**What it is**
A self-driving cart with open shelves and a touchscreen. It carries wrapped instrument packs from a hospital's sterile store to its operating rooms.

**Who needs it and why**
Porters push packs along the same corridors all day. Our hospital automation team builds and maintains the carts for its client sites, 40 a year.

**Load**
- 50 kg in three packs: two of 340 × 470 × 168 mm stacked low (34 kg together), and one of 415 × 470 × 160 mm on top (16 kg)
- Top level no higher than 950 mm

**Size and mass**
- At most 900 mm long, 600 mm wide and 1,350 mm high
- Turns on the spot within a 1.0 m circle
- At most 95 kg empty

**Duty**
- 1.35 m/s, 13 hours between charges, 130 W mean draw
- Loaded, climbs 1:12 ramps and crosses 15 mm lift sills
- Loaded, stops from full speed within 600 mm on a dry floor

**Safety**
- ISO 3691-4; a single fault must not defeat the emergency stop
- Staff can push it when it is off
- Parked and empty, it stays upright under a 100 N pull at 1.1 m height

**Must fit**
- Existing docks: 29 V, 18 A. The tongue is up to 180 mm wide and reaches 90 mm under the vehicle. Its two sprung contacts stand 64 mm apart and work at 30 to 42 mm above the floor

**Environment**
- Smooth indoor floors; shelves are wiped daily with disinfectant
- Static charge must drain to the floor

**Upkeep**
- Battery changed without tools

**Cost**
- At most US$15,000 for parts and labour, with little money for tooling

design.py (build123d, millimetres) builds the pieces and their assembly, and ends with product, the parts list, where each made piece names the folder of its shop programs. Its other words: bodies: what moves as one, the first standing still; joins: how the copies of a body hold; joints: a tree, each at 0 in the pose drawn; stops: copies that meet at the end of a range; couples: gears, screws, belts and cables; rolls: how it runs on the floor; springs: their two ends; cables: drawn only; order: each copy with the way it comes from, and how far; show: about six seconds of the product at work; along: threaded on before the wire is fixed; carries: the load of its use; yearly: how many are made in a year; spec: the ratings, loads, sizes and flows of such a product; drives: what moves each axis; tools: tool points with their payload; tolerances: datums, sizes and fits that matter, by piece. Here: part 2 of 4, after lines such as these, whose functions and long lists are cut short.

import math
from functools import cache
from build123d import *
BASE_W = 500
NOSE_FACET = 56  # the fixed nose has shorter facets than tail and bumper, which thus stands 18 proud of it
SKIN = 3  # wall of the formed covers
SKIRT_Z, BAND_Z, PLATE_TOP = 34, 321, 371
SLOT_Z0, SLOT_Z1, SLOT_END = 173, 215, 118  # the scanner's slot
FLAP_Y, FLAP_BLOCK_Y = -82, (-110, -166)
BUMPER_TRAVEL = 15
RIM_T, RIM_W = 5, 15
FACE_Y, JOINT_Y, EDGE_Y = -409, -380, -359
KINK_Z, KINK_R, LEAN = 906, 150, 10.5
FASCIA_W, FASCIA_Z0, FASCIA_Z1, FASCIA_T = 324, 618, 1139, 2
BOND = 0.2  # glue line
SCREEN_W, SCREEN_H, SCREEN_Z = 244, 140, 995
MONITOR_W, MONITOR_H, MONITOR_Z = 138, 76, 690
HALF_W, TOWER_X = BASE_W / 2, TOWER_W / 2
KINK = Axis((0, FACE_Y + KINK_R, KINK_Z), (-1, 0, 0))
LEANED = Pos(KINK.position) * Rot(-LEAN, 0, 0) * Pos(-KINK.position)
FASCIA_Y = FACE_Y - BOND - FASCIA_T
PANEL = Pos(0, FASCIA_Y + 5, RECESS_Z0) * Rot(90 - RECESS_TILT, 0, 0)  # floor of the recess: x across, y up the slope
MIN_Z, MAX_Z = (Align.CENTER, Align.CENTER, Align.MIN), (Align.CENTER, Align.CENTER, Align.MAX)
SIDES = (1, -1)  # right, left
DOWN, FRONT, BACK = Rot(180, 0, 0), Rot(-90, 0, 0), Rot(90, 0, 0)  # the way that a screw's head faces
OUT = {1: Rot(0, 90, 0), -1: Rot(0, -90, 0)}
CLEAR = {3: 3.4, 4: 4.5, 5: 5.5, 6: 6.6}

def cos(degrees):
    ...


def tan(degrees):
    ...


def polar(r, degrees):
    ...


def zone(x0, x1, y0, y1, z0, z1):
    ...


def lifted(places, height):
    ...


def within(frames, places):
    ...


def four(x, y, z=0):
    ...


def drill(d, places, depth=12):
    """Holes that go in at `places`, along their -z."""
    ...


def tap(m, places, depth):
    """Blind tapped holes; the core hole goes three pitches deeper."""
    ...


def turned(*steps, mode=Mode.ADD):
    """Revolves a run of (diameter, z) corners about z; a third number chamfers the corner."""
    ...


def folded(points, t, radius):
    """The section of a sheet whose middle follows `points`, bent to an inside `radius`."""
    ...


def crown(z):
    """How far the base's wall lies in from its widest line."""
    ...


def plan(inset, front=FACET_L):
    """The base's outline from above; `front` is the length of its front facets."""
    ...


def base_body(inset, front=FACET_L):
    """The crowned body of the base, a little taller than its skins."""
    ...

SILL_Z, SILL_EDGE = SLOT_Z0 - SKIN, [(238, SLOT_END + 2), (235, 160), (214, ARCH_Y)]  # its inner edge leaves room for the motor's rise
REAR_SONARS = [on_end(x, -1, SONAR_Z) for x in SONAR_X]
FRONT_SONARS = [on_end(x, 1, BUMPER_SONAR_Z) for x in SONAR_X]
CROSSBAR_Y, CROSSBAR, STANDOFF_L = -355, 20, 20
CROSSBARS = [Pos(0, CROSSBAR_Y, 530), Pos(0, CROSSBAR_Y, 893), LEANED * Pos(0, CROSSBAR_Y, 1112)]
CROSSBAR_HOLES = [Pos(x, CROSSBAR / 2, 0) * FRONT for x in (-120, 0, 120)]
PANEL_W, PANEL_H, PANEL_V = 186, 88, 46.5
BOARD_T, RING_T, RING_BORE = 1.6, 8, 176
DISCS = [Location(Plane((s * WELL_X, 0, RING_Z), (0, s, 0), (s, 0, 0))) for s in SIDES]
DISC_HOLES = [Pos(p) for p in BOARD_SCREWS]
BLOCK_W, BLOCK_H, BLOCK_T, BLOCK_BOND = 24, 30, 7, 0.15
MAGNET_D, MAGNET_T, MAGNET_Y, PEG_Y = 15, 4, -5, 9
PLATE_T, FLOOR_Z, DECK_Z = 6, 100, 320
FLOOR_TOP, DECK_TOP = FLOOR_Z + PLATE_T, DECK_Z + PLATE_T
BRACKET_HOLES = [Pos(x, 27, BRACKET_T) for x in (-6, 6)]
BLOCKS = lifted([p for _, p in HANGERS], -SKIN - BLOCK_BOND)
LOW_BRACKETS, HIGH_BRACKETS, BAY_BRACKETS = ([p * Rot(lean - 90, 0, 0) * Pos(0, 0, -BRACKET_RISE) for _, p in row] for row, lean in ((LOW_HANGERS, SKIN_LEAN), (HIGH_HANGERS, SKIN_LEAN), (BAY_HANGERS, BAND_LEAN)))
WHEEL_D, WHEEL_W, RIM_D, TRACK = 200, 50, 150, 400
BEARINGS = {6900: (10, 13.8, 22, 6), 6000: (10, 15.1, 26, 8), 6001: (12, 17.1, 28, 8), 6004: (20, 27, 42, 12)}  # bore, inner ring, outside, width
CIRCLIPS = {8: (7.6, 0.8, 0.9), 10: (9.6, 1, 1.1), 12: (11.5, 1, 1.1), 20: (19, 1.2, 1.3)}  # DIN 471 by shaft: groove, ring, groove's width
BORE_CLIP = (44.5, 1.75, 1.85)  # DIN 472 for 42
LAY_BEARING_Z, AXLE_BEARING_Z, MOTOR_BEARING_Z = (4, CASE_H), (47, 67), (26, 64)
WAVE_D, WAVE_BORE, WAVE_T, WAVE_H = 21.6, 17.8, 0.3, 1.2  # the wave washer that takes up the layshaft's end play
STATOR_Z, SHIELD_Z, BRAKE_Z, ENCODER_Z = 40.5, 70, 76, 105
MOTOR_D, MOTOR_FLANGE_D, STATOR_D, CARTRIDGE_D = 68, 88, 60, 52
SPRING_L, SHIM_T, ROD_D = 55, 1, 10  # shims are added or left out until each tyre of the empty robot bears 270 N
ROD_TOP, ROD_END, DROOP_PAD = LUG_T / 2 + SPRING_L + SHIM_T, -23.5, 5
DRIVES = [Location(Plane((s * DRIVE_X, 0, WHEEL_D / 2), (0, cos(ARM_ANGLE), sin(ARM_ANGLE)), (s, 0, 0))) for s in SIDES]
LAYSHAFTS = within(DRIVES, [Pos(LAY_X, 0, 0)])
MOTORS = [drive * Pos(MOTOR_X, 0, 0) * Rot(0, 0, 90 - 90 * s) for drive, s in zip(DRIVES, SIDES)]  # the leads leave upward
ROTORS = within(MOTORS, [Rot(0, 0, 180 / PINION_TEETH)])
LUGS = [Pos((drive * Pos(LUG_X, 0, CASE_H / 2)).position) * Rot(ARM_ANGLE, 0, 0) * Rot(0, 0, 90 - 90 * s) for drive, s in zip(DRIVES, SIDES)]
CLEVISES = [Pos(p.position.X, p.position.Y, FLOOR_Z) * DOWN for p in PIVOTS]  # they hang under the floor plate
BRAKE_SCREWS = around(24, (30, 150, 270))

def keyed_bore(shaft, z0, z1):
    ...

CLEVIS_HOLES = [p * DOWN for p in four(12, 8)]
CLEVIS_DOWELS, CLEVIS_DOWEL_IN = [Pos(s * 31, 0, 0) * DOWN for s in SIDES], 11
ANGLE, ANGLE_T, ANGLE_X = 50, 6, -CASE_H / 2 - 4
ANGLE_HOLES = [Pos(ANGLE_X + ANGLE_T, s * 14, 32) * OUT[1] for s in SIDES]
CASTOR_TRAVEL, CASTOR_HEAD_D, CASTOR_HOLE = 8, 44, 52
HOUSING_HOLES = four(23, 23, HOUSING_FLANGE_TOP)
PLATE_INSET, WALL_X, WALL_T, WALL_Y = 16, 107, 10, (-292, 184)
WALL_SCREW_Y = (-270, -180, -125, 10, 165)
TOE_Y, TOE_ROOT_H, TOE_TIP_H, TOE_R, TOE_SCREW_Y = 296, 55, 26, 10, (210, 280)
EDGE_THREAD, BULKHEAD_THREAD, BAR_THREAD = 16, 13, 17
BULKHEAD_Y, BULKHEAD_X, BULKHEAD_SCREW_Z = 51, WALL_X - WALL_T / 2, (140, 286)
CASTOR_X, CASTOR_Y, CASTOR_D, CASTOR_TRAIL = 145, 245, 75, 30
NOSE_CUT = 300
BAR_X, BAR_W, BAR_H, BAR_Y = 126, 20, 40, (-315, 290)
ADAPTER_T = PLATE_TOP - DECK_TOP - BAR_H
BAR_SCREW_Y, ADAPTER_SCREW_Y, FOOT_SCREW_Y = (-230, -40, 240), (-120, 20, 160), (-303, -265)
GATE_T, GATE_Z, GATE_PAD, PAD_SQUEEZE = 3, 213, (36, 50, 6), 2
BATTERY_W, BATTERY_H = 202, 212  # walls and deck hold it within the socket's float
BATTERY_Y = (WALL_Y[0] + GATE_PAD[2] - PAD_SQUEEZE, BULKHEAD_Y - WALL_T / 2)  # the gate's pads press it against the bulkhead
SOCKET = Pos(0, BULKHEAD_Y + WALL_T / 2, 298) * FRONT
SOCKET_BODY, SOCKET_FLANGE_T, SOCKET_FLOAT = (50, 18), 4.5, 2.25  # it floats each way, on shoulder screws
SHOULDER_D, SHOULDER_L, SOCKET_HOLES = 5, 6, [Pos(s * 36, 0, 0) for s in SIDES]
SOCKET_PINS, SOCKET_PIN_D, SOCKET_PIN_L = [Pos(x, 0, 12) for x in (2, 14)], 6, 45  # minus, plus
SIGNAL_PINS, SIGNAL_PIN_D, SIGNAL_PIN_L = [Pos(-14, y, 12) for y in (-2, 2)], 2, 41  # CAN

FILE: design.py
PORT_D, PORT_X, PORT_Y, RISER_Y, TOWER_PORT = 34, 64, 92, 186, (70, -275)  # ways for the cables; the widest plug passes their grommets
FLOOR_PORT, TOWER_PORTS = Pos(0, RISER_Y, 0), [Pos(s * TOWER_PORT[0], TOWER_PORT[1], 0) for s in SIDES]
DECK_PORTS = [FLOOR_PORT, *[Pos(s * PORT_X, PORT_Y, 0) for s in SIDES]]
CLIP_D, CLIP_T, CLIP_REACH = 10, 1.2, 13
FLOOR_CLIPS = [Pos(0, y, FLOOR_Z) * DOWN for y in (40, -70, -180)]
DECK_CLIPS = [Pos(s * TOWER_PORT[0], -132, DECK_TOP) * Rot(0, 0, 90 - 90 * s) for s in SIDES]
CLIP_HOLE = [Pos(CLIP_REACH, 0, 2 * CLIP_T)]
WALLS, BARS = [Pos(s * WALL_X, 0, 0) for s in SIDES], [Pos(s * BAR_X, 0, 0) for s in SIDES]
CASTOR_MOUNTS = four(CASTOR_X, CASTOR_Y, FLOOR_Z)
CASTORS = [p * Rot(0, 0, -90) for p in CASTOR_MOUNTS]
WALL_FEET = [Pos(0, y, FLOOR_TOP) * DOWN for y in WALL_SCREW_Y + TOE_SCREW_Y]
WALL_HEADS = [Pos(0, y, DECK_Z) for y in WALL_SCREW_Y]
GATE_HOLE = Pos(0, WALL_Y[0], GATE_Z) * BACK
SPRING_BRACKETS = lifted(LUGS, ROD_TOP)
WALL_SPRING_HOLES = [Pos(-WALL_X - ANGLE_T, 0, 0) * p for p in within(SPRING_BRACKETS[:1], ANGLE_HOLES)]
WALL_BULKHEAD_HOLES = [Pos(WALL_T / 2, BULKHEAD_Y, z) * OUT[1] for z in BULKHEAD_SCREW_Z]
BULKHEAD_HOLES = [Pos(s * BULKHEAD_X, BULKHEAD_Y, z) * OUT[s] for s in SIDES for z in BULKHEAD_SCREW_Z]
BAR_FEET = [Pos(0, y, DECK_TOP) * DOWN for y in BAR_SCREW_Y]
BAR_HEADS = [Pos(0, y, DECK_TOP + BAR_H) for y in ADAPTER_SCREW_Y + FOOT_SCREW_Y]

# Bumper. Two hardened rods run in four ball bushes, so that a knock on a corner can't jam it.
FRAME_Y, FRAME_W, FRAME_T, FRAME_Z = NOSE_CUT + BUMPER_TRAVEL + 5, 320, 4, (88, 136)
GUIDE_X, GUIDE_Y, GUIDE_SIZE, GUIDE_AXIS = 80, (148, 284), (40, 35, 26), 13  # from the rear guides' back to the front ones' face
GUIDES = [Pos(s * GUIDE_X, y, FLOOR_TOP) for y in (GUIDE_Y[1] - GUIDE_SIZE[1] / 2, GUIDE_Y[0] + GUIDE_SIZE[1] / 2) for s in SIDES]
GUIDE_HOLES = [p * DOWN for p in four(14, 10.5)]
ROD_Z, BUMPER_ROD_L, BUMPER_THREAD, SEAT_WASHER_T = FLOOR_TOP + GUIDE_AXIS, FRAME_Y - GUIDE_Y[0], 12, 1.5
BUMPER_RODS = [Pos(s * GUIDE_X, FRAME_Y, ROD_Z) * FRONT for s in SIDES]
BUMPER_SPRING_L = FRAME_Y - GUIDE_Y[1] - SEAT_WASHER_T
# A steel flag joins the rods' tails. Both sensors see it at rest and lose it after 2 mm, so a broken lead stops the robot too.
FLAG, FLAG_SIZE, FLAG_HOLES = Pos(0, GUIDE_Y[0], ROD_Z) * BACK, (2 * GUIDE_X + 20, 20, 3), [Pos(s * GUIDE_X, 0, 0) for s in SIDES]
SENSOR_L, SENSOR_GAP = 30, 2
HOLDER, HOLDER_SIZE = Pos(0, GUIDE_Y[0] + 12, ROD_Z), (96, 14, 2 * GUIDE_AXIS)
SENSOR_HOLES, HOLDER_HOLES = [Pos(s * 36, HOLDER_SIZE[1] / 2, 0) * FRONT for s in SIDES], [Pos(s * 20, 0, GUIDE_AXIS) for s in SIDES]
RIB_Z, GUSSET_X, GUSSET_T, GUSSET_Z = (FRAME_Z[0], 110), (65, 114), 4, (44, 163)
RIB_HOLES = [Pos(x, FRAME_Y, 94) * BACK for x in (-122, -20, 20, 122)]

# Charging block, scanner and what stands on the deck
CHARGER, CHARGER_H, CONTACT_T = Pos(0, -295, FLOOR_Z), 57, 4  # the contacts lie 15 below the edge of the door's notch
CHARGER_HOLES = [p * DOWN for p in four(72, 17, -6)]
CONTACTS = [Pos(s * 32, 0, -CHARGER_H) * DOWN for s in SIDES]
CONTACT_HOLES = [Pos(0, s * 15, CONTACT_T) for s in SIDES]
CHARGER_FLOOR, CHARGER_PORT_Z, TERMINAL_SLEEVE = 4, -26, (4.3, 8, 5)  # the sleeve stands proud of the floor: only metal is clamped under a lug
TERMINALS = [Pos(s * 32, -15, -CHARGER_H) * Rot(0, 0, 90 + 35 * s) for s in SIDES]  # the lug points along x
SCANNER, SCANNER_W, SCANNER_BRACKET_T = Pos(0, 272, DECK_Z), 102, 3
SCANNER_TOP_HOLES = [p * DOWN for p in four(32, 26, -SCANNER_BRACKET_T)]
SCANNER_SIDE_HOLES = [Pos(s * SCANNER_W / 2, y, -48) * OUT[s] for s in SIDES for y in (-24, 24)]
SPEAKERS, SPEAKER_HOLES = [Pos(s * 180, 85, DECK_TOP) for s in SIDES], four(26.5, 26.5)
ANTENNAS = [Pos(s * 205, 148, DECK_TOP) for s in SIDES]
SONAR_BOARD, SONAR_BOARD_SIZE, SONAR_BOARD_HOLES = Pos(0, 274, DECK_TOP), (130, 64), [Pos(s * 59, 0, 0) for s in SIDES]
SERVICE_SOCKET, SERVICE_HOLES = Pos(-190, sum(FLAP_BLOCK_Y) / 2, DECK_TOP), [Pos(0, s * 17, 0) for s in SIDES]

# Controller; its z points forward from the bulkhead
CONTROLLER = Location(Plane((0, BULKHEAD_Y + WALL_T / 2, 195), (-1, 0, 0), (0, 1, 0)))
TRAY_W, TRAY_H, TRAY_DEEP, SHEET_T, BOARD_Z = 196, 170, 60, 2, 8
LID_HOLES, NAVIGATOR_HOLES = [Pos(s * 88, y, 0) for y in (75, -35) for s in SIDES], four(58, 38)
CONTROLLER_SCREWS = within([CONTROLLER], [p * DOWN for p in lifted(LID_HOLES, -WALL_T)])
LID_Z = SHEET_T + TRAY_DEEP
POWER_BOARD, POWER_BOARD_SIZE = Pos(0, 38.5, 0), (186, 83)
POWER_BOARD_HOLES = [Pos(x, y, 0) for x, y in ((-88, -36.5), (0, -36.5), (88, -36.5), (-45, 36.5), (45, 36.5), (88, 25))]
DRIVE_BOARDS, DRIVE_BOARD_SIZE, DRIVE_BOARD_HOLES = [Pos(-s * 41, -42, 0) for s in SIDES], (78, 74), four(34, 32)
MOTOR_PLUG = (0, -28)
BOARD_POSTS = within([POWER_BOARD], POWER_BOARD_HOLES) + within(DRIVE_BOARDS, DRIVE_BOARD_HOLES)
PORT_UP = PORT_Y - CONTROLLER.position.Y
TRAY_PORTS = [Pos(x, TRAY_H / 2, PORT_UP) * FRONT for x in (-PORT_X, 0, PORT_X)]
# The drives' leads pass through a window in each side. With the right skin off, the fuses are pulled through it.
SIDE_WINDOW, SIDE_WINDOW_Z = (40, 70, 10), 232
SIDE_WINDOWS = [Pos(s * TRAY_W / 2, SIDE_WINDOW_Z - CONTROLLER.position.Z, PORT_UP - 4) * OUT[s] for s in SIDES]

# Rack
RACK_W, RACK_L, RACK_Y, RACK_TOP = 450, 434, 7, 863
RAIL, BASE_RAIL_H, POST, FOOT_T = 30, 20, 25, 6  # the low frame lies on a flatter base frame
RIB, TUBE_WALL, TUBE_R, SHELF_T, SHELF_DEEP = 20, 1.2, 2, 1.5, 10
STACK_H = BASE_RAIL_H + RAIL
LOW_TOP, RAIL_X, RAIL_Y = PLATE_TOP + FOOT_T + STACK_H, (RACK_W - RAIL) / 2, (RACK_L - RAIL) / 2
RACK_BOLT_IN = 42  # from the rail's end
RACK = Pos(0, RACK_Y, 0)
RACK_BOLTS = within([RACK], four(RAIL_X, RACK_L / 2 - RACK_BOLT_IN))
RIM_SCREWS = [Pos(s * x, y, PLATE_TOP) for s in SIDES for x, y in ((120, 300), (208, -240))]  # locked by a nylon patch, since liquid thread lock cracks ABS


def flat(places, z):
    """The same holes, straight down from z."""
    return [Pos(p.position.X, p.position.Y, z) for p in places]


FLOOR_TAPS = {4: flat(within(LOW_BRACKETS, BRACKET_HOLES) + within([CHARGER], CHARGER_HOLES) + within(FLOOR_CLIPS, CLIP_HOLE), FLOOR_TOP),
              5: flat(within(CASTOR_MOUNTS, HOUSING_HOLES) + within([HOLDER], HOLDER_HOLES), FLOOR_TOP)}
DECK_TAPS = {
    3: flat(within(SPEAKERS, SPEAKER_HOLES) + within([SERVICE_SOCKET], SERVICE_HOLES), DECK_TOP),
    4: flat(within(HIGH_BRACKETS + BAY_BRACKETS, BRACKET_HOLES) + within([SCANNER], SCANNER_TOP_HOLES) + within([SONAR_BOARD], SONAR_BOARD_HOLES) + within(DECK_CLIPS, CLIP_HOLE), DECK_TOP),
    6: ANTENNAS,
}


# Each pivot block's inner dowel fits a reamed hole; the outer one's is wider, so that their distance needn't be held closely.
FLOOR_DOWELS = sorted(flat(within(CLEVISES, CLEVIS_DOWELS), FLOOR_TOP), key=lambda p: abs(p.position.X))
FLOOR_SLIP, FLOOR_WIDE = 6.03, 6.2


def make_floor_plate():
    with BuildPart() as plate:
        with BuildSketch(Plane.XY.offset(FLOOR_Z)):
            with BuildSketch(mode=Mode.PRIVATE) as well:
                Polygon((114, -125), (300, -125), (300, 174), (208, 174), (190, 192), (114, 192), align=None)
                fillet(well.vertices(), 5)
                mirror(about=Plane.YZ)
            add(plan(PLATE_INSET))
            add(well.sketch, mode=Mode.SUBTRACT)
            with Locations((0, NOSE_CUT + 50)):
                Rectangle(BASE_W, 100, mode=Mode.SUBTRACT)
        extrude(amount=PLATE_T)
        drill(CASTOR_HOLE, flat(CASTORS, FLOOR_TOP))
        drill(PORT_D, flat([FLOOR_PORT], FLOOR_TOP))
        drill(CLEAR[5], flat(within(WALLS, WALL_FEET) + within(GUIDES, GUIDE_HOLES), FLOOR_TOP))
        drill(FLOOR_SLIP, FLOOR_DOWELS[:2])
        drill(FLOOR_WIDE, FLOOR_DOWELS[2:])
        drill(CLEAR[6], flat(within(CLEVISES, CLEVIS_HOLES), FLOOR_TOP))
        for m, places in FLOOR_TAPS.items():
            drill(m, places)
    return plate.part


def make_deck():
    with BuildPart() as deck:
        with BuildSketch(Plane.XY.offset(DECK_Z)):
            add(plan(PLATE_INSET, NOSE_FACET))
            with Locations((0, -215), (0, -50)):
                RectangleRounded(160, 135, 15, mode=Mode.SUBTRACT)
            with Locations(*[(s * 182, -20) for s in SIDES]):
                RectangleRounded(64, 110, 15, mode=Mode.SUBTRACT)
        extrude(amount=PLATE_T)
        drill(61, SPEAKERS)
        drill(PORT_D, flat(DECK_PORTS, DECK_TOP))
        drill(CLEAR[5], flat(within(WALLS, WALL_HEADS), DECK_TOP))
        drill(CLEAR[6], flat(within(BARS, BAR_FEET), DECK_TOP))
        for m, places in DECK_TAPS.items():
            drill(m, places)
    return deck.part


def make_side_wall():
    height = DECK_Z - FLOOR_TOP
    with BuildPart() as wall:
        with BuildSketch(Plane.YZ) as outline:
            with Locations((sum(WALL_Y) / 2, FLOOR_TOP + height / 2)):
                Rectangle(WALL_Y[1] - WALL_Y[0], height)
            root, tip = (WALL_Y[1], FLOOR_TOP + TOE_ROOT_H), (TOE_Y, FLOOR_TOP + TOE_TIP_H)
            Polygon((WALL_Y[1], FLOOR_TOP), (TOE_Y, FLOOR_TOP), tip, root, align=None)
            fillet([outline.vertices().sort_by_distance(corner)[0] for corner in (root, tip)], TOE_R)
            for y0, y1 in ((-266, -150), (-78, 32), (70, 160)):
                with Locations(((y0 + y1) / 2, FLOOR_TOP + height / 2)):
                    RectangleRounded(y1 - y0, height - 52, 15, mode=Mode.SUBTRACT)
        extrude(amount=WALL_T / 2, both=True)
        tap(5, WALL_FEET + WALL_HEADS + [GATE_HOLE], EDGE_THREAD)
        drill(6, WALL_SPRING_HOLES)
        drill(CLEAR[5], WALL_BULKHEAD_HOLES)
    return wall.part


def make_bulkhead():
    """Stops the battery, carries the controller and spaces the walls, which are screwed to it before they are tightened to the floor."""
    with BuildPart() as bulkhead:
        with BuildSketch(Plane.XZ.offset(-BULKHEAD_Y)):
            with Locations((0, FLOOR_TOP)):
                Rectangle(2 * BULKHEAD_X, DECK_Z - FLOOR_TOP - 2, align=(Align.CENTER, Align.MIN))
            with Locations((0, CONTROLLER.position.Z)):
                RectangleRounded(150, 126, 15, mode=Mode.SUBTRACT)
            with Locations((0, SOCKET.position.Z)):
                RectangleRounded(*[size + 2 * SOCKET_FLOAT for size in SOCKET_BODY], 3, mode=Mode.SUBTRACT)
        extrude(amount=WALL_T / 2, both=True)
        tap(5, BULKHEAD_HOLES, BULKHEAD_THREAD)
        with Locations(*CONTROLLER_SCREWS):
            CounterSinkHole(CLEAR[4] / 2, 4.5, counter_sink_angle=90)
        drill(4, within([SOCKET], SOCKET_HOLES))
    return bulkhead.part


def make_battery_gate():
    with BuildPart() as gate:
        with BuildSketch():
            RectangleRounded(2 * WALL_X + 24, 60, 8)
            SlotOverall(90, 22, mode=Mode.SUBTRACT)
        extrude(amount=GATE_T)
        drill(CLEAR[5], lifted(WALLS, GATE_T))
    return gate.part


def make_load_bar():
    with BuildPart() as bar:
        add(zone(-BAR_W / 2, BAR_W / 2, *BAR_Y, DECK_TOP, DECK_TOP + BAR_H))
        tap(6, BAR_FEET + BAR_HEADS, BAR_THREAD)
    return bar.part


CLINCH_HOLE = {4: 5.4, 6: 8.7}


def make_adapter_plate():
    with BuildPart() as plate:
        extrude(Pos(0, 0, PLATE_TOP) * plan(10, NOSE_FACET), amount=ADAPTER_T, dir=(0, 0, -1))
        with BuildSketch(Plane(flat([SONAR_BOARD], PLATE_TOP)[0])):  # the sonar board lifts out here
            RectangleRounded(SONAR_BOARD_SIZE[0] + 30, SONAR_BOARD_SIZE[1] + 8, 6)
        extrude(amount=-ADAPTER_T, mode=Mode.SUBTRACT)
        drill(CLEAR[6], flat(within(BARS, BAR_HEADS), PLATE_TOP))
        drill(CLINCH_HOLE[6], flat(RACK_BOLTS, PLATE_TOP))
        drill(PORT_D, flat(TOWER_PORTS, PLATE_TOP))
        drill(4, RIM_SCREWS)
    return plate.part


RIM_R = 3


def make_deck_cover():
    half = [(227, 232), (227, -219), (222, -231), (199, -231), (199, -249), (215, -249), (200, -286), (TOWER_X + 0.8, -303), (TOWER_X + 0.8, -400)]
    with BuildPart() as cover:
        extrude(Pos(0, 0, PLATE_TOP) * plan(crown(PLATE_TOP), NOSE_FACET), amount=RIM_T, dir=(0, 0, 1))
        fillet(cover.edges().group_by(Axis.Z)[-1], RIM_R)
        with BuildSketch(Plane.XY.offset(PLATE_TOP)) as opening:
            Polygon(*reversed(half), *[(-x, y) for x, y in half], align=None)
            fillet(opening.vertices(), 3.5)
        extrude(amount=RIM_T, mode=Mode.SUBTRACT)
        drill(CLEAR[4], lifted(RIM_SCREWS, RIM_T))
    return cover.part


def make_sensor_holder():
    with BuildPart() as holder:
        Box(*HOLDER_SIZE)
        drill(8, SENSOR_HOLES, HOLDER_SIZE[1])
        drill(CLEAR[5], HOLDER_HOLES, HOLDER_SIZE[2])
    return holder.part


def make_bumper_flag():
    """Of steel, which the inductive switches see at their full range. It is also the stop against which the springs hold the bumper out."""
    with BuildPart() as flag:
        with BuildSketch():
            RectangleRounded(*FLAG_SIZE[:2], 4)
        extrude(amount=FLAG_SIZE[2])
        drill(CLEAR[5], lifted(FLAG_HOLES, FLAG_SIZE[2]))
    return flag.part


def make_bumper_rod():
    with BuildPart() as rod:
        turned((ROD_D, -BUMPER_ROD_L, 0.8), (ROD_D, 0, 0.8))
        tap(5, [Pos(), Pos(0, 0, -BUMPER_ROD_L) * DOWN], BUMPER_THREAD)
    return rod.part


BUMPER_SPRING_D, BUMPER_WIRE = 14, 1


def make_bumper_spring():
    return make_ring(BUMPER_SPRING_D - 2 * BUMPER_WIRE, BUMPER_SPRING_D, BUMPER_SPRING_L)


def make_bumper_frame():
    with BuildPart() as frame:
        with BuildSketch(Plane.XZ.offset(-FRAME_Y)):
            with Locations((0, sum(FRAME_Z) / 2)):
                RectangleRounded(FRAME_W, FRAME_Z[1] - FRAME_Z[0], 4)
        extrude(amount=-FRAME_T)
        drill(CLEAR[5], lifted(BUMPER_RODS, FRAME_T))
        drill(4, RIB_HOLES)
    return frame.part


def make_bumper_rib():
    back = FRAME_Y + FRAME_T
    with BuildPart() as rib:
        add(zone(-FRAME_W / 2, FRAME_W / 2, back, 400, *RIB_Z))
        with BuildSketch(Plane.XY.offset(RIB_Z[0])):
            for x, w, deep in ((0, 26, 18), (45, 36, 16), (90, 46, 10)):
                with Locations((x, back + 3), (-x, back + 3)):
                    RectangleRounded(w, deep, 3, align=(Align.CENTER, Align.MIN))
        extrude(amount=RIB_Z[1] - RIB_Z[0], mode=Mode.SUBTRACT)
        for x in [s * x for x in GUSSET_X for s in SIDES]:
            add(zone(x - GUSSET_T / 2, x + GUSSET_T / 2, back, 400, *GUSSET_Z))
        add(base_body(SKIN + BLOCK_BOND), mode=Mode.INTERSECT)
        drill(2.7, lifted(RIB_HOLES, -FRAME_T), 11)
    return rib.part


def make_charging_block():
    with BuildPart() as block:
        with BuildSketch():
            RectangleRounded(130, 60, 6)
        extrude(amount=-CHARGER_H)
        with BuildSketch():
            RectangleRounded(160, 50, 6)
        extrude(amount=-6)
        with BuildSketch():
            RectangleRounded(124, 54, 3)
        extrude(amount=CHARGER_FLOOR - CHARGER_H, mode=Mode.SUBTRACT)
        with BuildSketch(Plane.YZ):  # a slope behind the contacts presses the dock's down, even when the load has lowered the robot by 8
            Polygon((-25.5, -CHARGER_H - 3.5), (-25.5, 1 - CHARGER_H), (-29, 1 - CHARGER_H), (-29, 14 - CHARGER_H), (-45, 14 - CHARGER_H), (-45, 10 - CHARGER_H), align=None)
        extrude(amount=54, both=True)
        drill(CLEAR[4], CHARGER_HOLES + lifted(within(CONTACTS, CONTACT_HOLES), -CONTACT_T))
        drill(TERMINAL_SLEEVE[1] + 0.4, lifted(TERMINALS, CHARGER_FLOOR))
        drill(20, [Pos(0, 30, CHARGER_PORT_Z) * FRONT], 4)
    return block.part


def make_charging_contact():
    with BuildPart() as contact:
        with BuildSketch():
            RectangleRounded(44, 50, 5)
        extrude(amount=CONTACT_T)
        chamfer(contact.edges().group_by(Axis.Z)[-1], 1)
        with Locations(*CONTACT_HOLES):
            CounterSinkHole(CLEAR[4] / 2, 4.5, counter_sink_angle=90)
    return contact.part


def make_scanner_bracket():
    t = SCANNER_BRACKET_T
    x = SCANNER_W / 2 + t / 2
    with BuildPart() as bracket:
        extrude(Plane.XZ * folded([(-x, -62), (-x, -t / 2), (x, -t / 2), (x, -62)], t, 4), amount=38, both=True)
        drill(CLEAR[4], SCANNER_TOP_HOLES)
        drill(6.5, lifted(SCANNER_SIDE_HOLES, t), t + 1)  # room to level the scan plane
    return bracket.part


def pan(w, h, deep, t):
    """A sheet with four edges folded up and open corners."""
    with BuildPart() as sheet:
        for plane, width, length in ((Plane.XZ, w, h), (Plane.YZ, h, w)):
            x = (width - t) / 2
            extrude(plane * folded([(-x, deep), (-x, t / 2), (x, t / 2), (x, deep)], t, t), amount=length / 2 - 2.5 * t, both=True)
        Box(w - 4 * t, h - 4 * t, t, align=MIN_Z)
    return sheet.part


def make_controller_case():
    with BuildPart() as case:
        add(pan(TRAY_W, TRAY_H, TRAY_DEEP, SHEET_T))
        drill(CLEAR[4], lifted(LID_HOLES, SHEET_T))
        drill(4.2, lifted(BOARD_POSTS, SHEET_T))
        drill(PORT_D, TRAY_PORTS, SHEET_T + 1)
        with BuildSketch(*[Plane(window) for window in SIDE_WINDOWS]):
            RectangleRounded(*SIDE_WINDOW)
        extrude(amount=-SHEET_T, mode=Mode.SUBTRACT)
    return case.part


def make_controller_lid():
    with BuildPart() as lid:
        with BuildSketch():
            RectangleRounded(TRAY_W, TRAY_H, 4)
            with GridLocations(14, 132, 11, 2):
                SlotOverall(20, 5, rotation=90, mode=Mode.SUBTRACT)
        extrude(amount=SHEET_T)
        drill(CLEAR[4], lifted(LID_HOLES + NAVIGATOR_HOLES, SHEET_T))
    return lid.part


def bare_board(size, holes, d):
    with BuildPart() as board:
        with BuildSketch():
            RectangleRounded(*size, 2)
        extrude(amount=BOARD_T)
        drill(d, lifted(holes, BOARD_T))
    return board.part


def make_power_board():
    with BuildPart() as board:
        add(bare_board(POWER_BOARD_SIZE, POWER_BOARD_HOLES, 3.2))
        with BuildSketch():  # room for the lid's standoffs
            with Locations(*[POWER_BOARD.inverse() * Pos(4 * s, 4) * hole for s, hole in zip(SIDES, LID_HOLES)]):
                RectangleRounded(19, 19, 3)
        extrude(amount=BOARD_T, mode=Mode.SUBTRACT)
    return board.part


def make_drive_board():
    with BuildPart() as board:
        add(bare_board(DRIVE_BOARD_SIZE, DRIVE_BOARD_HOLES, 3.2))
        drill(1.8, [Pos(*MOTOR_PLUG) * Pos(8.18, -4.77, BOARD_T)])  # the keying peg of a Mega-Fit header
    return board.part


def make_sonar_board():
    return bare_board(SONAR_BOARD_SIZE, SONAR_BOARD_HOLES, 4.3)


def make_panel_board():
    return bare_board(PANEL_BOARD_SIZE, PANEL_BOARD_HOLES, 4.3)


# ---- Rack: polished stainless tube, TIG welded. Each tube lies along its own x; the small holes vent the closed ones.
POST_L = RACK_TOP - RAIL - LOW_TOP
INNER_W, INNER_L = RACK_W - 2 * RAIL, RACK_L - 2 * RAIL
VENT = 4
TOP_VENTS = [Pos(s * (RAIL_Y - 5), -5, -RAIL / 2) * DOWN for s in SIDES] + [Pos(0, RAIL / 2, RAIL / 2 - SHELF_DEEP - RIB / 2) * FRONT]
BASE_VENTS = [Pos(s * RAIL_Y, RAIL / 2, 0) * FRONT for s in SIDES]
LOW_VENTS = [*[Pos(s * RAIL_Y, 0, RAIL / 2) for s in SIDES], *BASE_VENTS, TOP_VENTS[-1]]
LOW_BOLT_HOLES, BASE_BOLT_HOLES = ([Pos(s * (RACK_L / 2 - RACK_BOLT_IN), 0, h / 2) for s in SIDES] for h in (RAIL, BASE_RAIL_H))


def tube(w, h, length, mitred=False):
    with BuildPart() as piece:
        with BuildSketch(Plane.YZ):
            RectangleRounded(w, h, TUBE_R)
            RectangleRounded(w - 2 * TUBE_WALL, h - 2 * TUBE_WALL, TUBE_R - TUBE_WALL, mode=Mode.SUBTRACT)
        extrude(amount=length / 2, both=True)
        if mitred:
            for s in SIDES:
                split(bisect_by=Plane((s * (length - w) / 2, 0, 0), z_dir=(-s, -1, 0)))
    return piece.part


def make_top_side_rail():
    with BuildPart() as rail:
        add(tube(RAIL, RAIL, RACK_L, mitred=True))
        drill(VENT, TOP_VENTS, 3)
    return rail.part


def make_top_end_rail():
    return tube(RAIL, RAIL, RACK_W, mitred=True)


def make_low_side_rail():
    with BuildPart() as rail:
        add(tube(RAIL, RAIL, RACK_L))
        drill(VENT, LOW_VENTS, 3)
        drill(CLEAR[6], LOW_BOLT_HOLES, RAIL)
    return rail.part


def make_base_side_rail():
    with BuildPart() as rail:
        add(tube(RAIL, BASE_RAIL_H, RACK_L))
        drill(VENT, BASE_VENTS, 3)
        drill(CLEAR[6], BASE_BOLT_HOLES, BASE_RAIL_H)
    return rail.part


def make_base_end_rail():
    return tube(RAIL, BASE_RAIL_H, INNER_W)


def make_low_end_rail():
    return tube(RAIL, RAIL, INNER_W)


def make_rack_post():
    return tube(POST, POST, POST_L)


def make_shelf_rib():
    return tube(RIB, RIB, INNER_W)


def make_shelf():
    return pan(INNER_W, INNER_L, SHELF_DEEP, SHELF_T)


# A bar across the nose end stops each pack when the robot brakes. The upper one is welded on; the lower two lift out of their sockets.
PACK_BAR_D, PACK_BAR_RISE = 10, 46
BAR_SOCKET_W, BAR_SOCKET_H, BAR_SOCKET_FLOOR = 18, 24, 4
BAR_SOCKET_Y, BAR_SOCKET_Z = RAIL_Y + (POST + BAR_SOCKET_W) / 2, (452, 620)


def make_pack_bar():
    """A round bar with both ends turned down; y is its height."""
    with BuildPart() as bar:
        with BuildLine():
            FilletPolyline((-RAIL_X, 0), (-RAIL_X, PACK_BAR_RISE), (RAIL_X, PACK_BAR_RISE), (RAIL_X, 0), radius=20)
        with BuildSketch(Plane.XZ):
            with Locations((-RAIL_X, 0)):
                Circle(PACK_BAR_D / 2)
        sweep()
    return bar.part


def make_bar_socket():
    """The small hole lets disinfectant drain."""
    with BuildPart() as socket:
        with BuildSketch():
            RectangleRounded(BAR_SOCKET_W, BAR_SOCKET_W, 3)
        extrude(amount=BAR_SOCKET_H)
        drill(PACK_BAR_D + 0.6, [Pos(0, 0, BAR_SOCKET_H)], BAR_SOCKET_H - BAR_SOCKET_FLOOR)
        drill(5, [Pos(0, 0, BAR_SOCKET_H)], BAR_SOCKET_H)
    return socket.part


def make_rack_foot():
    """Caps the ends of a low and a base rail, fills both tubes at the bolt and stands under them."""
    length, gap, cap = RACK_BOLT_IN + 10, TUBE_WALL + 0.25, 6
    tubes = ((FOOT_T + BASE_RAIL_H / 2, BASE_RAIL_H), (FOOT_T + STACK_H - RAIL / 2, RAIL))
    with BuildPart() as foot:
        add(zone(-RAIL / 2, RAIL / 2, -cap, 0, 0, FOOT_T + STACK_H))
        fillet(foot.edges().group_by(Axis.Y)[0], 2)
        add(zone(-RAIL / 2, RAIL / 2, 0, length, 0, FOOT_T))
        with BuildSketch(Plane.XZ):
            for z, h in tubes:
                with Locations((0, z)):
                    RectangleRounded(RAIL - 2 * gap, h - 2 * gap, 2)
        extrude(amount=-length)
        with BuildSketch(Plane.YZ):
            for z, h in tubes:
                with Locations((17, z)):
                    RectangleRounded(28, h - 10, 3)
        extrude(amount=RAIL, both=True, mode=Mode.SUBTRACT)
        drill(7, [Pos(0, RACK_BOLT_IN, FOOT_T + STACK_H)], FOOT_T + STACK_H)
    return foot.part


# ---- Tower, inside
POST_X, POST_T, POST_Y, POST_TOP = 148, 5, (-400, -345), 1128
POSTS = [Pos(s * (POST_X + POST_T / 2), 0, 0) for s in SIDES]
POST_FOOT, POST_FOOT_Y, FOOT_THREAD = (30, 62, 40), sum(FOOT_SCREW_Y) / 2, 13
POST_FEET = [Pos(s * (POST_X - POST_FOOT[0] / 2), POST_FOOT_Y, PLATE_TOP) * Rot(0, 0, 90 - 90 * s) for s in SIDES]
FOOT_BOLT_HOLES = [Pos(BAR_X - POST_X + POST_FOOT[0] / 2, y - POST_FOOT_Y, POST_FOOT[2]) for y in FOOT_SCREW_Y]
FOOT_SIDE_HOLES = [Pos(POST_FOOT[0] / 2, s * 22, z) * OUT[1] for s in SIDES for z in (10, 30)]
GLASS_Y = FASCIA_Y + FASCIA_T + 0.6  # the displays stand clear of the fascia
SCREEN_SIZE, MONITOR_SIZE = (272, 168, 30), (160, 100, 18)
COMPUTER_SIZE, CONVERTER_SIZE, CONVERTER_X = (110, 140, 42), (44, 140, 28), 110
PLATE_H, PLATE_FLANGE = 150, 30
# The z of each mounting plate points to the fascia
MOUNTS = [Pos(0, GLASS_Y + MONITOR_SIZE[2], MONITOR_Z) * BACK, LEANED * Pos(0, GLASS_Y + SCREEN_SIZE[2], SCREEN_Z) * BACK]
VESA_HOLES = four(37.5, 37.5)  # VESA 75
MONITOR_HOLES, COMPUTER_HOLES, CONVERTER_HOLES = four(70, 35), four(40, 60), [Pos(0, s * 60, 0) for s in SIDES]
MOUNT_PORT = Pos(-108, 0, 0)
FLANGE_HOLES = [Pos(s * POST_X, y, -18) * OUT[s] for s in SIDES for y in (-50, 50)]
CROSSBAR_ENDS = [Pos(s * POST_X, 0, 0) * OUT[s] for s in SIDES]
CROSSBAR_THREADS = {6: 14, 4: 10}
SHELL_BLOCK, SHELL_SCREW_Y = (44, 30, 11), JOINT_Y + 10  # the screws stand clear of the shell's edge
SHELL_BLOCKS = [Location(Plane(p.position, (p * Pos(0, 1, 0)).position - p.position, (-s, 0, 0))) for s in SIDES
                for p in (lean * Pos(s * (POST_X + POST_T), SHELL_SCREW_Y, z) for lean, z in ((Pos(), 600), (Pos(), 800), (LEANED, 1086)))]
ON_POST = [POSTS[0].inverse()]
POST_HOLES = {4: within(ON_POST, lifted(within(MOUNTS, FLANGE_HOLES[:2]), POST_T)),
              6: within(ON_POST, lifted(within(CROSSBARS, CROSSBAR_ENDS[:1]) + within(POST_FEET[:1], FOOT_SIDE_HOLES), POST_T))}
POST_TAPS = within(ON_POST, [p * DOWN for p in SHELL_BLOCKS[:3]])
PANEL_T = 2
PANEL_FACE = PANEL * Pos(0, 0, BOND + PANEL_T)
STOP_BUTTON, KEY_SWITCH = Pos(-66, 67, 0), Pos(64, 19, 0)
BUTTONS = {"Brake release": Pos(-66, 19, 0), "On": Pos(64, 73, 0), "Off": Pos(64, 46, 0)}
STATUS, STATUS_SIZE = Pos(0, 44, 0), (76, 56)
BOARD_STANDOFF_L, PANEL_BOARD_SIZE, PANEL_BOARD_HOLES = 10, (130, 44), [Pos(s * 39, 14, 0) for s in SIDES]
CROSSBAR_BOARD_HOLES = [Pos(hole.position.X, -CROSSBAR / 2, 0) * BACK for hole in PANEL_BOARD_HOLES]
PANEL_BOARD = Location(Plane((CROSSBARS[1] * Pos(0, -CROSSBAR / 2 - BOARD_STANDOFF_L - BOARD_T, -PANEL_BOARD_HOLES[0].position.Y)).position, (-1, 0, 0), (0, 1, 0)))  # its plugs face the back cover


def make_tower_post():
    def leaned(y, z):
        point = (LEANED * Pos(0, y, z)).position
        return point.Y, point.Z

    front, back = POST_Y
    toe, knee = POST_FOOT_Y + POST_FOOT[1] / 2, (back, 485)
    kinks = [(y, KINK_Z + (KINK.position.Y - y) * tan(LEAN / 2)) for y in POST_Y]
    with BuildPart() as post:
        with BuildSketch(Plane.YZ) as outline:  # it fills the room between shell and back cover: 42 wide at the knee
            Polygon((toe, PLATE_TOP + 0.5), (toe, 420), knee, kinks[1], leaned(back, POST_TOP), leaned(front, POST_TOP), kinks[0], (front, 512), (-387, 475),
                    (-335, 403), (-325, PLATE_TOP + 0.5), align=None)
            corners = outline.vertices().sort_by_distance(knee)
            fillet(corners[1:], 6)
            fillet(outline.vertices().sort_by_distance(knee)[0], 30)
        extrude(amount=POST_T / 2, both=True)
        for m, places in POST_HOLES.items():
            drill(CLEAR[m], places)
        drill(4, POST_TAPS)
    return post.part


def make_post_foot():
    with BuildPart() as foot:
        Box(*POST_FOOT, align=MIN_Z)
        drill(CLEAR[6], FOOT_BOLT_HOLES, POST_FOOT[2])
        tap(6, FOOT_SIDE_HOLES, FOOT_THREAD)
    return foot.part


def make_crossbar():
    with BuildPart() as bar:
        Box(2 * POST_X, CROSSBAR, CROSSBAR)
        tap(6, CROSSBAR_ENDS, CROSSBAR_THREADS[6])
        tap(4, CROSSBAR_HOLES + CROSSBAR_BOARD_HOLES, CROSSBAR_THREADS[4])
    return bar.part


def make_mounting_plate():
    x, z = POST_X - SHEET_T / 2, -SHEET_T / 2
    with BuildPart() as plate:
        extrude(Plane.XZ * folded([(-x, -PLATE_FLANGE), (-x, z), (x, z), (x, -PLATE_FLANGE)], SHEET_T, SHEET_T), amount=PLATE_H / 2, both=True)
        drill(CLEAR[4], VESA_HOLES + MONITOR_HOLES + COMPUTER_HOLES + within([Pos(CONVERTER_X, 0, 0)], CONVERTER_HOLES))
        drill(30, [MOUNT_PORT])
        drill(CLINCH_HOLE[4], FLANGE_HOLES, SHEET_T + 1)
    return plate.part


def make_shell_block():
    w, h, t = SHELL_BLOCK
    face = FACE_Y + SKIN + BLOCK_BOND - SHELL_SCREW_Y
    with BuildPart() as block:
        add(zone(face, face + w, -h / 2, h / 2, -t, 0))
        fillet(block.edges().filter_by(Axis.Z).group_by(Axis.X)[-1], 4)
        drill(5, [Pos()], t)
    return block.part


def make_panel_plate():
    with BuildPart() as plate:
        with BuildSketch():
            with Locations((0, PANEL_V)):
                RectangleRounded(PANEL_W, PANEL_H, 8)
            with Locations(STATUS):
                RectangleRounded(*STATUS_SIZE, 1.5, mode=Mode.SUBTRACT)
        extrude(amount=-PANEL_T)
        drill(16.2, [STOP_BUTTON, KEY_SWITCH, *BUTTONS.values()])
    return plate.part


# ---- Standard parts
CAP_HEADS = {3: (5.5, 3, 2.5), 4: (7, 4, 3), 5: (8.5, 5, 4), 6: (10, 6, 5)}  # across, high, key
BUTTON_HEADS = {3: (5.7, 1.65, 2), 4: (7.6, 2.2, 2.5), 5: (9.5, 2.75, 3)}


def hexagon(af, z0, z1, mode=Mode.ADD):
    corners = [polar(af / 2 / cos(30), a) + Vector(0, 0, z0) for a in range(0, 360, 60)]
    extrude(Face(Wire.make_polygon(corners)), amount=z1 - z0, dir=(0, 0, 1), mode=mode)


def make_cap_screw(m, length):
    d, h, key = CAP_HEADS[m]
    with BuildPart() as screw:
        turned((m, -length, m / 10), (m, 0), (d, 0), (d, h, m / 10))
        hexagon(key, h * 0.45, h, Mode.SUBTRACT)
    return screw.part


def make_button_screw(m, length):
    d, h, key = BUTTON_HEADS[m]
    with BuildPart() as screw:
        turned((m, -length, m / 10), (m, 0), (d, 0), (d, 0.2 * h), (0.8 * d, 0.7 * h), (0.5 * d, h))
        hexagon(key, h * 0.35, h, Mode.SUBTRACT)
    return screw.part


def make_sunk_screw(length):
    with BuildPart() as screw:
        turned((4, -length, 0.4), (4, -2.48), (8.96, 0))
        hexagon(2.5, -1.8, 0, Mode.SUBTRACT)
    return screw.part


def make_tapping_screw(length):
    with BuildPart() as screw:
        turned((0.7, -length), (3.5, 2.8 - length), (3.5, 0), (6.6, 0), (6.6, 1.7), (4.5, 2.9))
        with Locations((0, 0, 2.9)):
            Box(3.6, 0.8, 3, mode=Mode.SUBTRACT)
            Box(0.8, 3.6, 3, mode=Mode.SUBTRACT)
    return screw.part


def make_thumb_screw():
    with BuildPart() as screw:
        turned((5, -12, 0.5), (5, 0), (10, 0), (10, 7.5), (20, 7.5, 0.4), (20, 11.5, 0.4))
    return screw.part


def make_shoulder_screw():
    with BuildPart() as screw:
        turned((4, -8, 0.4), (4, -2), (3, -2), (3, 0), (SHOULDER_D, 0), (SHOULDER_D, SHOULDER_L), (9, SHOULDER_L), (9, SHOULDER_L + 4, 0.4))
        hexagon(2.5, SHOULDER_L + 1.5, SHOULDER_L + 4, Mode.SUBTRACT)
    return screw.part


def make_lock_nut(m, af, h, top):
    with BuildPart() as nut:
        hexagon(af, 0, h)
        turned((0.94 * af, h), (0.8 * af, top))
        drill(m, [Pos(0, 0, top)], top)
    return nut.part


def make_thin_nut(m, af, h):
    with BuildPart() as nut:
        hexagon(af, 0, h)
        drill(m, [Pos(0, 0, h)], h)
    return nut.part

def make_ring(bore, d, h):
    """Washers, bearing rings, sleeves, pins and magnets."""
    with BuildPart() as ring:
        with BuildSketch():
            Circle(d / 2)
            if bore:
                Circle(bore / 2, mode=Mode.SUBTRACT)
        extrude(amount=h)
    return ring.part


def make_inner_ring(number):
    bore, ring, _, width = BEARINGS[number]
    return make_ring(bore, ring, width)


def make_outer_ring(number):
    _, ring, d, width = BEARINGS[number]
    return make_ring(ring + 0.6, d, width)


def make_stepped(bore, *steps):
    """Clinch nuts, inserts, bushes, grommets and other round parts."""
    with BuildPart() as part:
        turned(*steps)
        if bore:
            Cylinder(bore / 2, 300, mode=Mode.SUBTRACT)
    return part.part


def make_grommet(hole, panel, lip):
    return make_stepped(hole - 6, (hole + 2 * lip, -panel - 2, 0.8), (hole + 2 * lip, -panel), (hole, -panel), (hole, 0), (hole + 6, 0), (hole + 6, 2, 0.8))


def make_edge_trim():
    """Lines a window of the controller's case."""
    w, h, r = SIDE_WINDOW
    with BuildPart() as trim:
        for z, lip, t in ((-SHEET_T - 1, 3, 1), (-SHEET_T, 0, SHEET_T), (0, 3, 1)):
            with BuildSketch(Plane.XY.offset(z)):
                RectangleRounded(w + 2 * lip, h + 2 * lip, r + lip)
                RectangleRounded(w - 2, h - 2, r - 1, mode=Mode.SUBTRACT)
            extrude(amount=t)
    return trim.part


def make_wave_washer():
    wave = (WAVE_H - WAVE_T) / 2
    edges = [Edge.make_spline([polar(d / 2, a) + Vector(0, 0, wave + wave * cos(3 * a)) for a in range(0, 360, 10)], periodic=True) for d in (WAVE_BORE, WAVE_D)]
    with BuildPart() as washer:
        extrude(Face.make_surface_from_curves(*edges), amount=WAVE_T, dir=(0, 0, 1))
    return washer.part


LUG_REACH, LUG_BARREL_D = 20, 5.6


def make_ring_lug():
    with BuildPart() as lug:
        with BuildSketch():
            Circle(4.75)
            Rectangle(12, 4, align=(Align.MIN, Align.CENTER))
            Circle(2.15, mode=Mode.SUBTRACT)
        extrude(amount=1)
        with Locations(Pos(9, 0, LUG_BARREL_D / 2) * OUT[1]):
            Cylinder(LUG_BARREL_D / 2, LUG_REACH - 9, align=MIN_Z)
    return lug.part


def make_ball_bush_block():
    with BuildPart() as block:
        Box(*GUIDE_SIZE, align=MIN_Z)
        with Locations(*[(s * GUIDE_SIZE[0] / 2, 0, GUIDE_SIZE[2]) for s in SIDES]):
            Box(20, GUIDE_SIZE[1], 10, mode=Mode.SUBTRACT)
        drill(ROD_D + 0.04, [Pos(0, GUIDE_SIZE[1] / 2, GUIDE_AXIS) * FRONT], GUIDE_SIZE[1])
        drill(5, GUIDE_HOLES, 12)
        drill(4.2, GUIDE_HOLES, GUIDE_SIZE[2])
    return block.part


def make_cable_clip():
    with BuildPart() as clip:
        add(zone(0, CLIP_REACH + 5, -5, 5, 0, 2 * CLIP_T))
        with Locations(Pos(0, 0, CLIP_D / 2 + CLIP_T) * FRONT):
            Cylinder(CLIP_D / 2 + CLIP_T, 10)
            Cylinder(CLIP_D / 2, 10, mode=Mode.SUBTRACT)
        drill(4.4, CLIP_HOLE, 2 * CLIP_T)
    return clip.part


def make_standoff(length, stud):
    with BuildPart() as standoff:
        turned((8.26, 0, 0.56), (8.26, length, 0.56))
        with BuildSketch():
            RegularPolygon(3.5, 6, major_radius=False, rotation=30)
        extrude(amount=length, mode=Mode.INTERSECT)
        if stud:
            turned((4, -stud, 0.42), (4, -1.05), (3.1, -1.05), (3.1, 0))
            drill(4, [Pos(0, 0, length)], 8)
        else:
            drill(4, [Pos(0, 0, length), DOWN], 10)
    return standoff.part


CIRCLIP_LUGS = {8: (3.2, 1.5, 1.2, 2.4, 1.8), 10: (3.3, 1.8, 1.5, 3, 2.4), 12: (3.3, 1.8, 1.7, 3.4, 3.3), 20: (4, 2.6, 2, 4, 3.6)}  # lug, back, hole, lug's width, gap


def make_shaft_circlip(shaft):
    d, t, _ = CIRCLIPS[shaft]
    lug, back, hole, wide, gap = CIRCLIP_LUGS[shaft]
    r, across = d / 2, (gap + wide) / 2
    with BuildPart() as clip:
        with BuildSketch():
            with Locations((0, 0.2 * back)):
                Circle(r + 0.8 * back)
            with Locations(*[(s * across, -0.6 * r) for s in SIDES]):
                Rectangle(wide, r + lug, align=(Align.CENTER, Align.MAX))
            Circle(r + lug, mode=Mode.INTERSECT)
            Circle(r, mode=Mode.SUBTRACT)
            Rectangle(gap, r + 2 * lug, align=(Align.CENTER, Align.MAX), mode=Mode.SUBTRACT)
            with Locations(*[(s * across, -math.sqrt((r + lug - hole) ** 2 - across**2)) for s in SIDES]):
                Circle(hole / 2, mode=Mode.SUBTRACT)
        extrude(amount=t)
    return clip.part


def make_bore_circlip():
    d, t, _ = BORE_CLIP
    with BuildPart() as clip:
        with BuildSketch():
            Circle(d / 2)
            with Locations((0, -0.8)):
                Circle(d / 2 - 3.3, mode=Mode.SUBTRACT)
            with Locations((0, 3.8 - d / 2)):
                RectangleRounded(15, 4.4, 1)
            Rectangle(7.1, d, align=(Align.CENTER, Align.MAX), mode=Mode.SUBTRACT)
        extrude(amount=t)
    return clip.part


def make_shaft_seal():
    with BuildPart() as seal:
        with BuildSketch(Plane.XZ):
            Polygon((17.5, 0), (17.5, 7), (15.4, 7), (15.4, 2), (12.1, 2), (12.5, 6.6), (11.6, 6.6), (10, 5.2), (10, 4.8), (11.5, 0), align=None)
        revolve(axis=Axis.Z)
    return seal.part


# ---- Bought units
def make_stator():
    with BuildPart() as stator:
        turned((54, -4.5), (56.4, -3), (56.4, 0), (STATOR_D, 0), (STATOR_D, 10), (56.4, 10), (56.4, 13), (54, 14.5), (54, 17))
        turned((45.6, -4.5), (45.6, 0), (43, 0), (43, 10), (45.6, 10), (45.6, 17), mode=Mode.SUBTRACT)
        with PolarLocations(21.5, 18):
            Box(2.4, 1.2, 10, align=MIN_Z, mode=Mode.SUBTRACT)
    return stator.part


def make_brake_body():
    with BuildPart() as body:
        turned((55, 5), (55, 8), (56, 8), (56, ENCODER_Z - BRAKE_Z, 0.6))
        with Locations(*BRAKE_SCREWS):
            Cylinder(2.75, 5, align=MIN_Z)
        drill(15, [Pos(0, 0, 29)], 29)
        drill(3.2, lifted(BRAKE_SCREWS, 29), 29)
    return body.part


def make_brake_disc():
    with BuildPart() as disc:
        turned((40.5, 0), (40.5, 5), (14, 5), (14, 10))
        keyed_bore(8, 0, 10)
    return disc.part


def make_encoder_body():
    with BuildPart() as body:
        turned((30, 0), (30, 10, 1))
        add(zone(-6, 6, 10, 19, 2, 9))
        drill(24, [DOWN], 8.6)
    return body.part


def make_tyre():
    with BuildPart() as tyre:
        Cylinder(WHEEL_D / 2, WHEEL_W, align=MIN_Z)
        fillet(tyre.edges().filter_by(GeomType.CIRCLE), 12)
        drill(RIM_D, [Pos(0, 0, WHEEL_W)], WHEEL_W)
    return tyre.part


CASTOR_AXLE = Pos(CASTOR_TRAIL, 0, CASTOR_D / 2 - FLOOR_Z) * BACK


def make_castor_head():
    return make_stepped(0, (17, -10.1), (17, -8.1), (12, -8.1), (12, -5), (CASTOR_HEAD_D, -5), (CASTOR_HEAD_D, 0, 2), (12, 0), (12, 25, 1))


def make_castor_fork():
    with BuildPart() as fork:
        with BuildSketch(Plane.XY.offset(-5.2)):
            Circle(22)
            Rectangle(31, 34)
        extrude(amount=-2.5)
        for s in SIDES:
            with BuildSketch(Plane.XZ.offset(s * 15.75)):
                x, z = CASTOR_AXLE.position.X, CASTOR_AXLE.position.Z
                Polygon((15.5, -7), (-15.5, -7), (x - 8, z - 6), (x + 9.5, z + 3), align=None)
                with Locations((x, z)):
                    Circle(10.4)
            extrude(amount=1.25, both=True)
        with Locations(CASTOR_AXLE):
            Cylinder(6.8, 40.4)
            Cylinder(6.8, 29, mode=Mode.SUBTRACT)
            Cylinder(4, 29)
        drill(12.2, [Pos(0, 0, -5)], 4)
    return fork.part


def make_castor_wheel():
    with BuildPart() as wheel:
        with Locations(CASTOR_AXLE):
            Cylinder(CASTOR_D / 2, 25)
            fillet(wheel.edges().filter_by(GeomType.CIRCLE), 5)
            Cylinder(27.75, 25, mode=Mode.SUBTRACT)
            Cylinder(27.75, 12.5)
            Cylinder(9.2, 28.6)
            Cylinder(4.1, 29, mode=Mode.SUBTRACT)
    return wheel.part


def make_battery():
    with BuildPart() as battery:
        add(zone(-BATTERY_W / 2, BATTERY_W / 2, *BATTERY_Y, FLOOR_TOP, FLOOR_TOP + BATTERY_H))
        fillet(battery.edges().filter_by(Axis.Y), 6)
        with Locations(SOCKET):
            Box(SOCKET_BODY[0] + 1, SOCKET_BODY[1] + 1, 24, align=MAX_Z, mode=Mode.SUBTRACT)
        drill(SOCKET_PIN_D, within([SOCKET], SOCKET_PINS), SOCKET_PIN_L + 2)
        drill(SIGNAL_PIN_D, within([SOCKET], SIGNAL_PINS), SIGNAL_PIN_L + 2)
        add(zone(-55, 55, BATTERY_Y[0], BATTERY_Y[0] + 25, 262, 292), mode=Mode.SUBTRACT)  # grip
    return battery.part


def make_battery_socket():
    with BuildPart() as socket:
        with BuildSketch():
            RectangleRounded(90, 26, 3)
        extrude(amount=SOCKET_FLANGE_T)
        with BuildSketch(Plane.XY.offset(-23)):
            RectangleRounded(*SOCKET_BODY, 3)
        extrude(amount=35)
        chamfer(socket.edges().group_by(Axis.Z)[0], 2.5)
        drill(SHOULDER_D + 2 * SOCKET_FLOAT, lifted(SOCKET_HOLES, SOCKET_FLANGE_T))
        drill(SOCKET_PIN_D, SOCKET_PINS, SOCKET_PIN_L)
        drill(SIGNAL_PIN_D, SIGNAL_PINS, SIGNAL_PIN_L)
    return socket.part


def make_scanner():
    """Hung upside down: the scan plane lies 116 under its base, 194 above the floor."""
    with BuildPart() as scanner:
        with BuildSketch(Plane.XY.offset(-10)):
            RectangleRounded(SCANNER_W, 105, 12)
        extrude(amount=-88)
        drill(5, SCANNER_SIDE_HOLES, 10)
    return scanner.part


def make_scanner_window():
    return make_stepped(0, (94, -162, 3), (94, -152), (90, -152), (72, -106), (90, -106), (90, -98))


def make_case(size, holes, r=3):
    """A boxed unit that stands on z = 0, with M4 holes in its back."""
    with BuildPart() as case:
        with BuildSketch():
            RectangleRounded(*size[:2], r)
        extrude(amount=size[2])
        if holes:
            drill(4, [p * DOWN for p in holes], 8)
    return case.part


def make_computer(size, holes):
    with BuildPart() as computer:
        add(make_case(size, holes))
        with Locations((0, 0, size[2])):
            with GridLocations(8, 0, int(size[0] / 8) - 1, 1):
                Box(5, size[1], 8, align=MAX_Z, mode=Mode.SUBTRACT)  # cooling fins
    return computer.part


def make_display(size, holes, glass):
    with BuildPart() as display:
        add(make_case(size, holes))
        with Locations((0, 0, size[2])):
            Box(glass[0] + 2.4, glass[1] + 2.4, 1, align=MAX_Z, mode=Mode.SUBTRACT)
    return display.part


def make_glass(size):
    with BuildPart() as glass:
        Box(*size, 1, align=MAX_Z)
    return glass.part


def make_speaker():
    with BuildPart() as speaker:
        with BuildSketch():
            RectangleRounded(66, 66, 8)
        extrude(amount=0.8)
        turned((43, -33), (45, -30), (45, -19), (51, -19), (59.8, 0))
        turned((19, -14), (56, 0.8), mode=Mode.SUBTRACT)
        drill(3.6, lifted(SPEAKER_HOLES, 0.8), 0.8)
    return speaker.part


def make_service_socket():
    with BuildPart() as socket:
        Box(26, 44, 3, align=MIN_Z)
        Box(26, 24, 22, align=MIN_Z)
        add(zone(-13, 0, -6, 6, 7, 17), mode=Mode.SUBTRACT)  # RJ45
        drill(CLEAR[3], lifted(SERVICE_HOLES, 3))
    return socket.part


def make_camera():
    with BuildPart() as camera:
        Box(30, 30, 12, align=MAX_Z)
        turned((14, 0), (14, 5, 0.8))
    return camera.part


def make_switch_body(square):
    with BuildPart() as body:
        with BuildSketch():
            RectangleRounded(20, 20, 2) if square else Circle(10)
        extrude(amount=5)
        turned((15, -28), (15, -10), (16, -10), (16, 0))
        drill(13.2, [Pos(0, 0, 5)], 5)
    return body.part


def make_stop_body():
    with BuildPart() as body:
        add(make_switch_body(square=False))
        add(make_ring(16, 42, 1.5))  # its yellow collar
    return body.part


def make_stop_head():
    with BuildPart() as head:
        turned((34, 13, 1), (34, 27))
        fillet(head.edges().group_by(Axis.Z)[-1], 6)
        turned((13, 4), (13, 13))
    return head.part


def make_key_switch():
    with BuildPart() as switch:
        turned((15, -28), (15, -10), (16, -10), (16, 0), (19, 0), (19, 3, 1), (12, 3), (12, 4, 0.4))
        with Locations(Location((0, 0, 4), (0, 0, -45))):
            Box(1.6, 8, 10, mode=Mode.SUBTRACT)
    return switch.part


# The packs are trays of instruments wrapped in cloth. Rows: place along the pack, width and height, as shares of its size.
LOW_PACK, TOP_PACK, TAPE_D = (340, 470, 168), (415, 470, 160), 6
ROLL_ROWS = [(-0.5, 0.8, 0.62), (-0.45, 0.96, 0.88), (-0.25, 1, 1.04), (0, 0.98, 1.02), (0.25, 1, 1.04), (0.45, 0.96, 0.88), (0.5, 0.8, 0.62)]
PILLOW_ROWS = [(-0.5, 0.98, 0.2), (-0.43, 0.98, 0.55), (-0.24, 0.99, 0.9), (0, 1, 1), (0.24, 0.99, 0.9), (0.43, 0.98, 0.55), (0.5, 0.98, 0.2)]


def make_lower_pack():
    w, length, h = LOW_PACK
    with BuildPart() as pack:
        for y, wide, high in ROLL_ROWS:
            with BuildSketch(Plane.XZ.offset(y * length)):
                with Locations((0, h / 2)):
                    RectangleRounded(w * wide, h * high, 0.47 * h * high)
        loft()
        add(zone(-w, w, -length, length, 0, h), mode=Mode.INTERSECT)
    return pack.part


def make_upper_pack():
    w, length, h = TOP_PACK
    with BuildPart() as pack:
        for y, wide, high in PILLOW_ROWS:
            with BuildSketch(Plane.XZ.offset(y * length)):
                with Locations((0, h * high / 4)):
                    Ellipse(w * wide / 2, 0.75 * h * high)
        loft()
        split(bisect_by=Plane.XY)
    return pack.part


# ---- Where every copy goes. Paired copies are listed right side first.
HERE = [Pos()]
ALONG_Y, UPRIGHT = Rot(0, 0, 90), Rot(0, -90, 0)
RACK_SIDES = [RACK * Rot(0, 0, 90 - 90 * s) * Pos(RAIL_X, 0, 0) * ALONG_Y for s in SIDES]
RACK_ENDS = [RACK * Rot(0, 0, 90 - 90 * s) * Pos(0, -RAIL_Y, 0) for s in SIDES]
SHELVES = [RACK * Pos(0, 0, top - SHELF_DEEP) for top in (LOW_TOP, RACK_TOP)]
SWITCHES = within([PANEL_FACE], [STOP_BUTTON, KEY_SWITCH, *BUTTONS.values()])
SONARS = lifted(REAR_SONARS + FRONT_SONARS, BOND + 0.05)
BRACKETS = LOW_BRACKETS + HIGH_BRACKETS + BAY_BRACKETS
MOUNT_BACKS = [mount * Pos(0, 0, -SHEET_T) * DOWN for mount in MOUNTS]
CONVERTER = MOUNT_BACKS[0] * Pos(CONVERTER_X, 0, 0)
LID = CONTROLLER * Pos(0, 0, LID_Z)
GATE = Pos(0, WALL_Y[0], GATE_Z) * BACK
STATUS_DISPLAY = PANEL_FACE * STATUS * Pos(0, 0, -PANEL_T - 8)


def stacked(frames, *heights):
    return within(frames, [Pos(0, 0, z) for z in heights])


PLACES = {
    **dict.fromkeys(["Right skin", "Left skin", "Right corner skin", "Left corner skin", "Battery door", "Rear band", "Nose skin", "Bumper skin", "Service flap", "Tower shell",
                     "Tower back", "Fascia", "Floor plate", "Deck", "Bulkhead", "Adapter plate", "Deck cover", "Bumper frame", "Bumper rib", "Battery"], HERE),
    "Sonar window": SONARS,
    "Sonar transducer": lifted(SONARS, -11),
    "Light board": DISCS,
    "Light ring": lifted(DISCS, BOARD_T),
    "Slot sill": [Pos(0, 0, SILL_Z), Pos(0, 0, SLOT_Z0) * Rot(0, 180, 0)],
    "Disc cover": DISCS,
    "Disc screw": within(lifted(DISCS, -SKIN - 0.1), [p * DOWN for p in DISC_HOLES]),
    "Skin block": BLOCKS,
    "Skin magnet": within(BLOCKS, [Pos(0, MAGNET_Y, -BLOCK_T)]),
    "Skin bracket": LOW_BRACKETS + HIGH_BRACKETS,
    "Band bracket": BAY_BRACKETS,
    "Bracket screw": within(BRACKETS, BRACKET_HOLES),
    # Drive units
    **dict.fromkeys(["Gear case", "Gear cover", "Axle", "Axle housing", "Output gear", "Wheel"], DRIVES),
    **dict.fromkeys(["Layshaft", "First gear"], LAYSHAFTS),
    **dict.fromkeys(["Motor housing", "End shield"], MOTORS),
    **dict.fromkeys(["Motor shaft", "Motor pinion"], ROTORS),
    **dict.fromkeys(["Motor bearing inner", "Motor bearing outer"], stacked(MOTORS, *MOTOR_BEARING_Z)),
    **dict.fromkeys(["Layshaft bearing inner", "Layshaft bearing outer"], lifted(LAYSHAFTS, LAY_BEARING_Z[0])),
    **dict.fromkeys(["Cover bearing inner", "Cover bearing outer"], lifted(LAYSHAFTS, LAY_BEARING_Z[1])),
    "Wave washer": lifted(LAYSHAFTS, LAY_BEARING_Z[1] + BEARINGS[6900][3]),
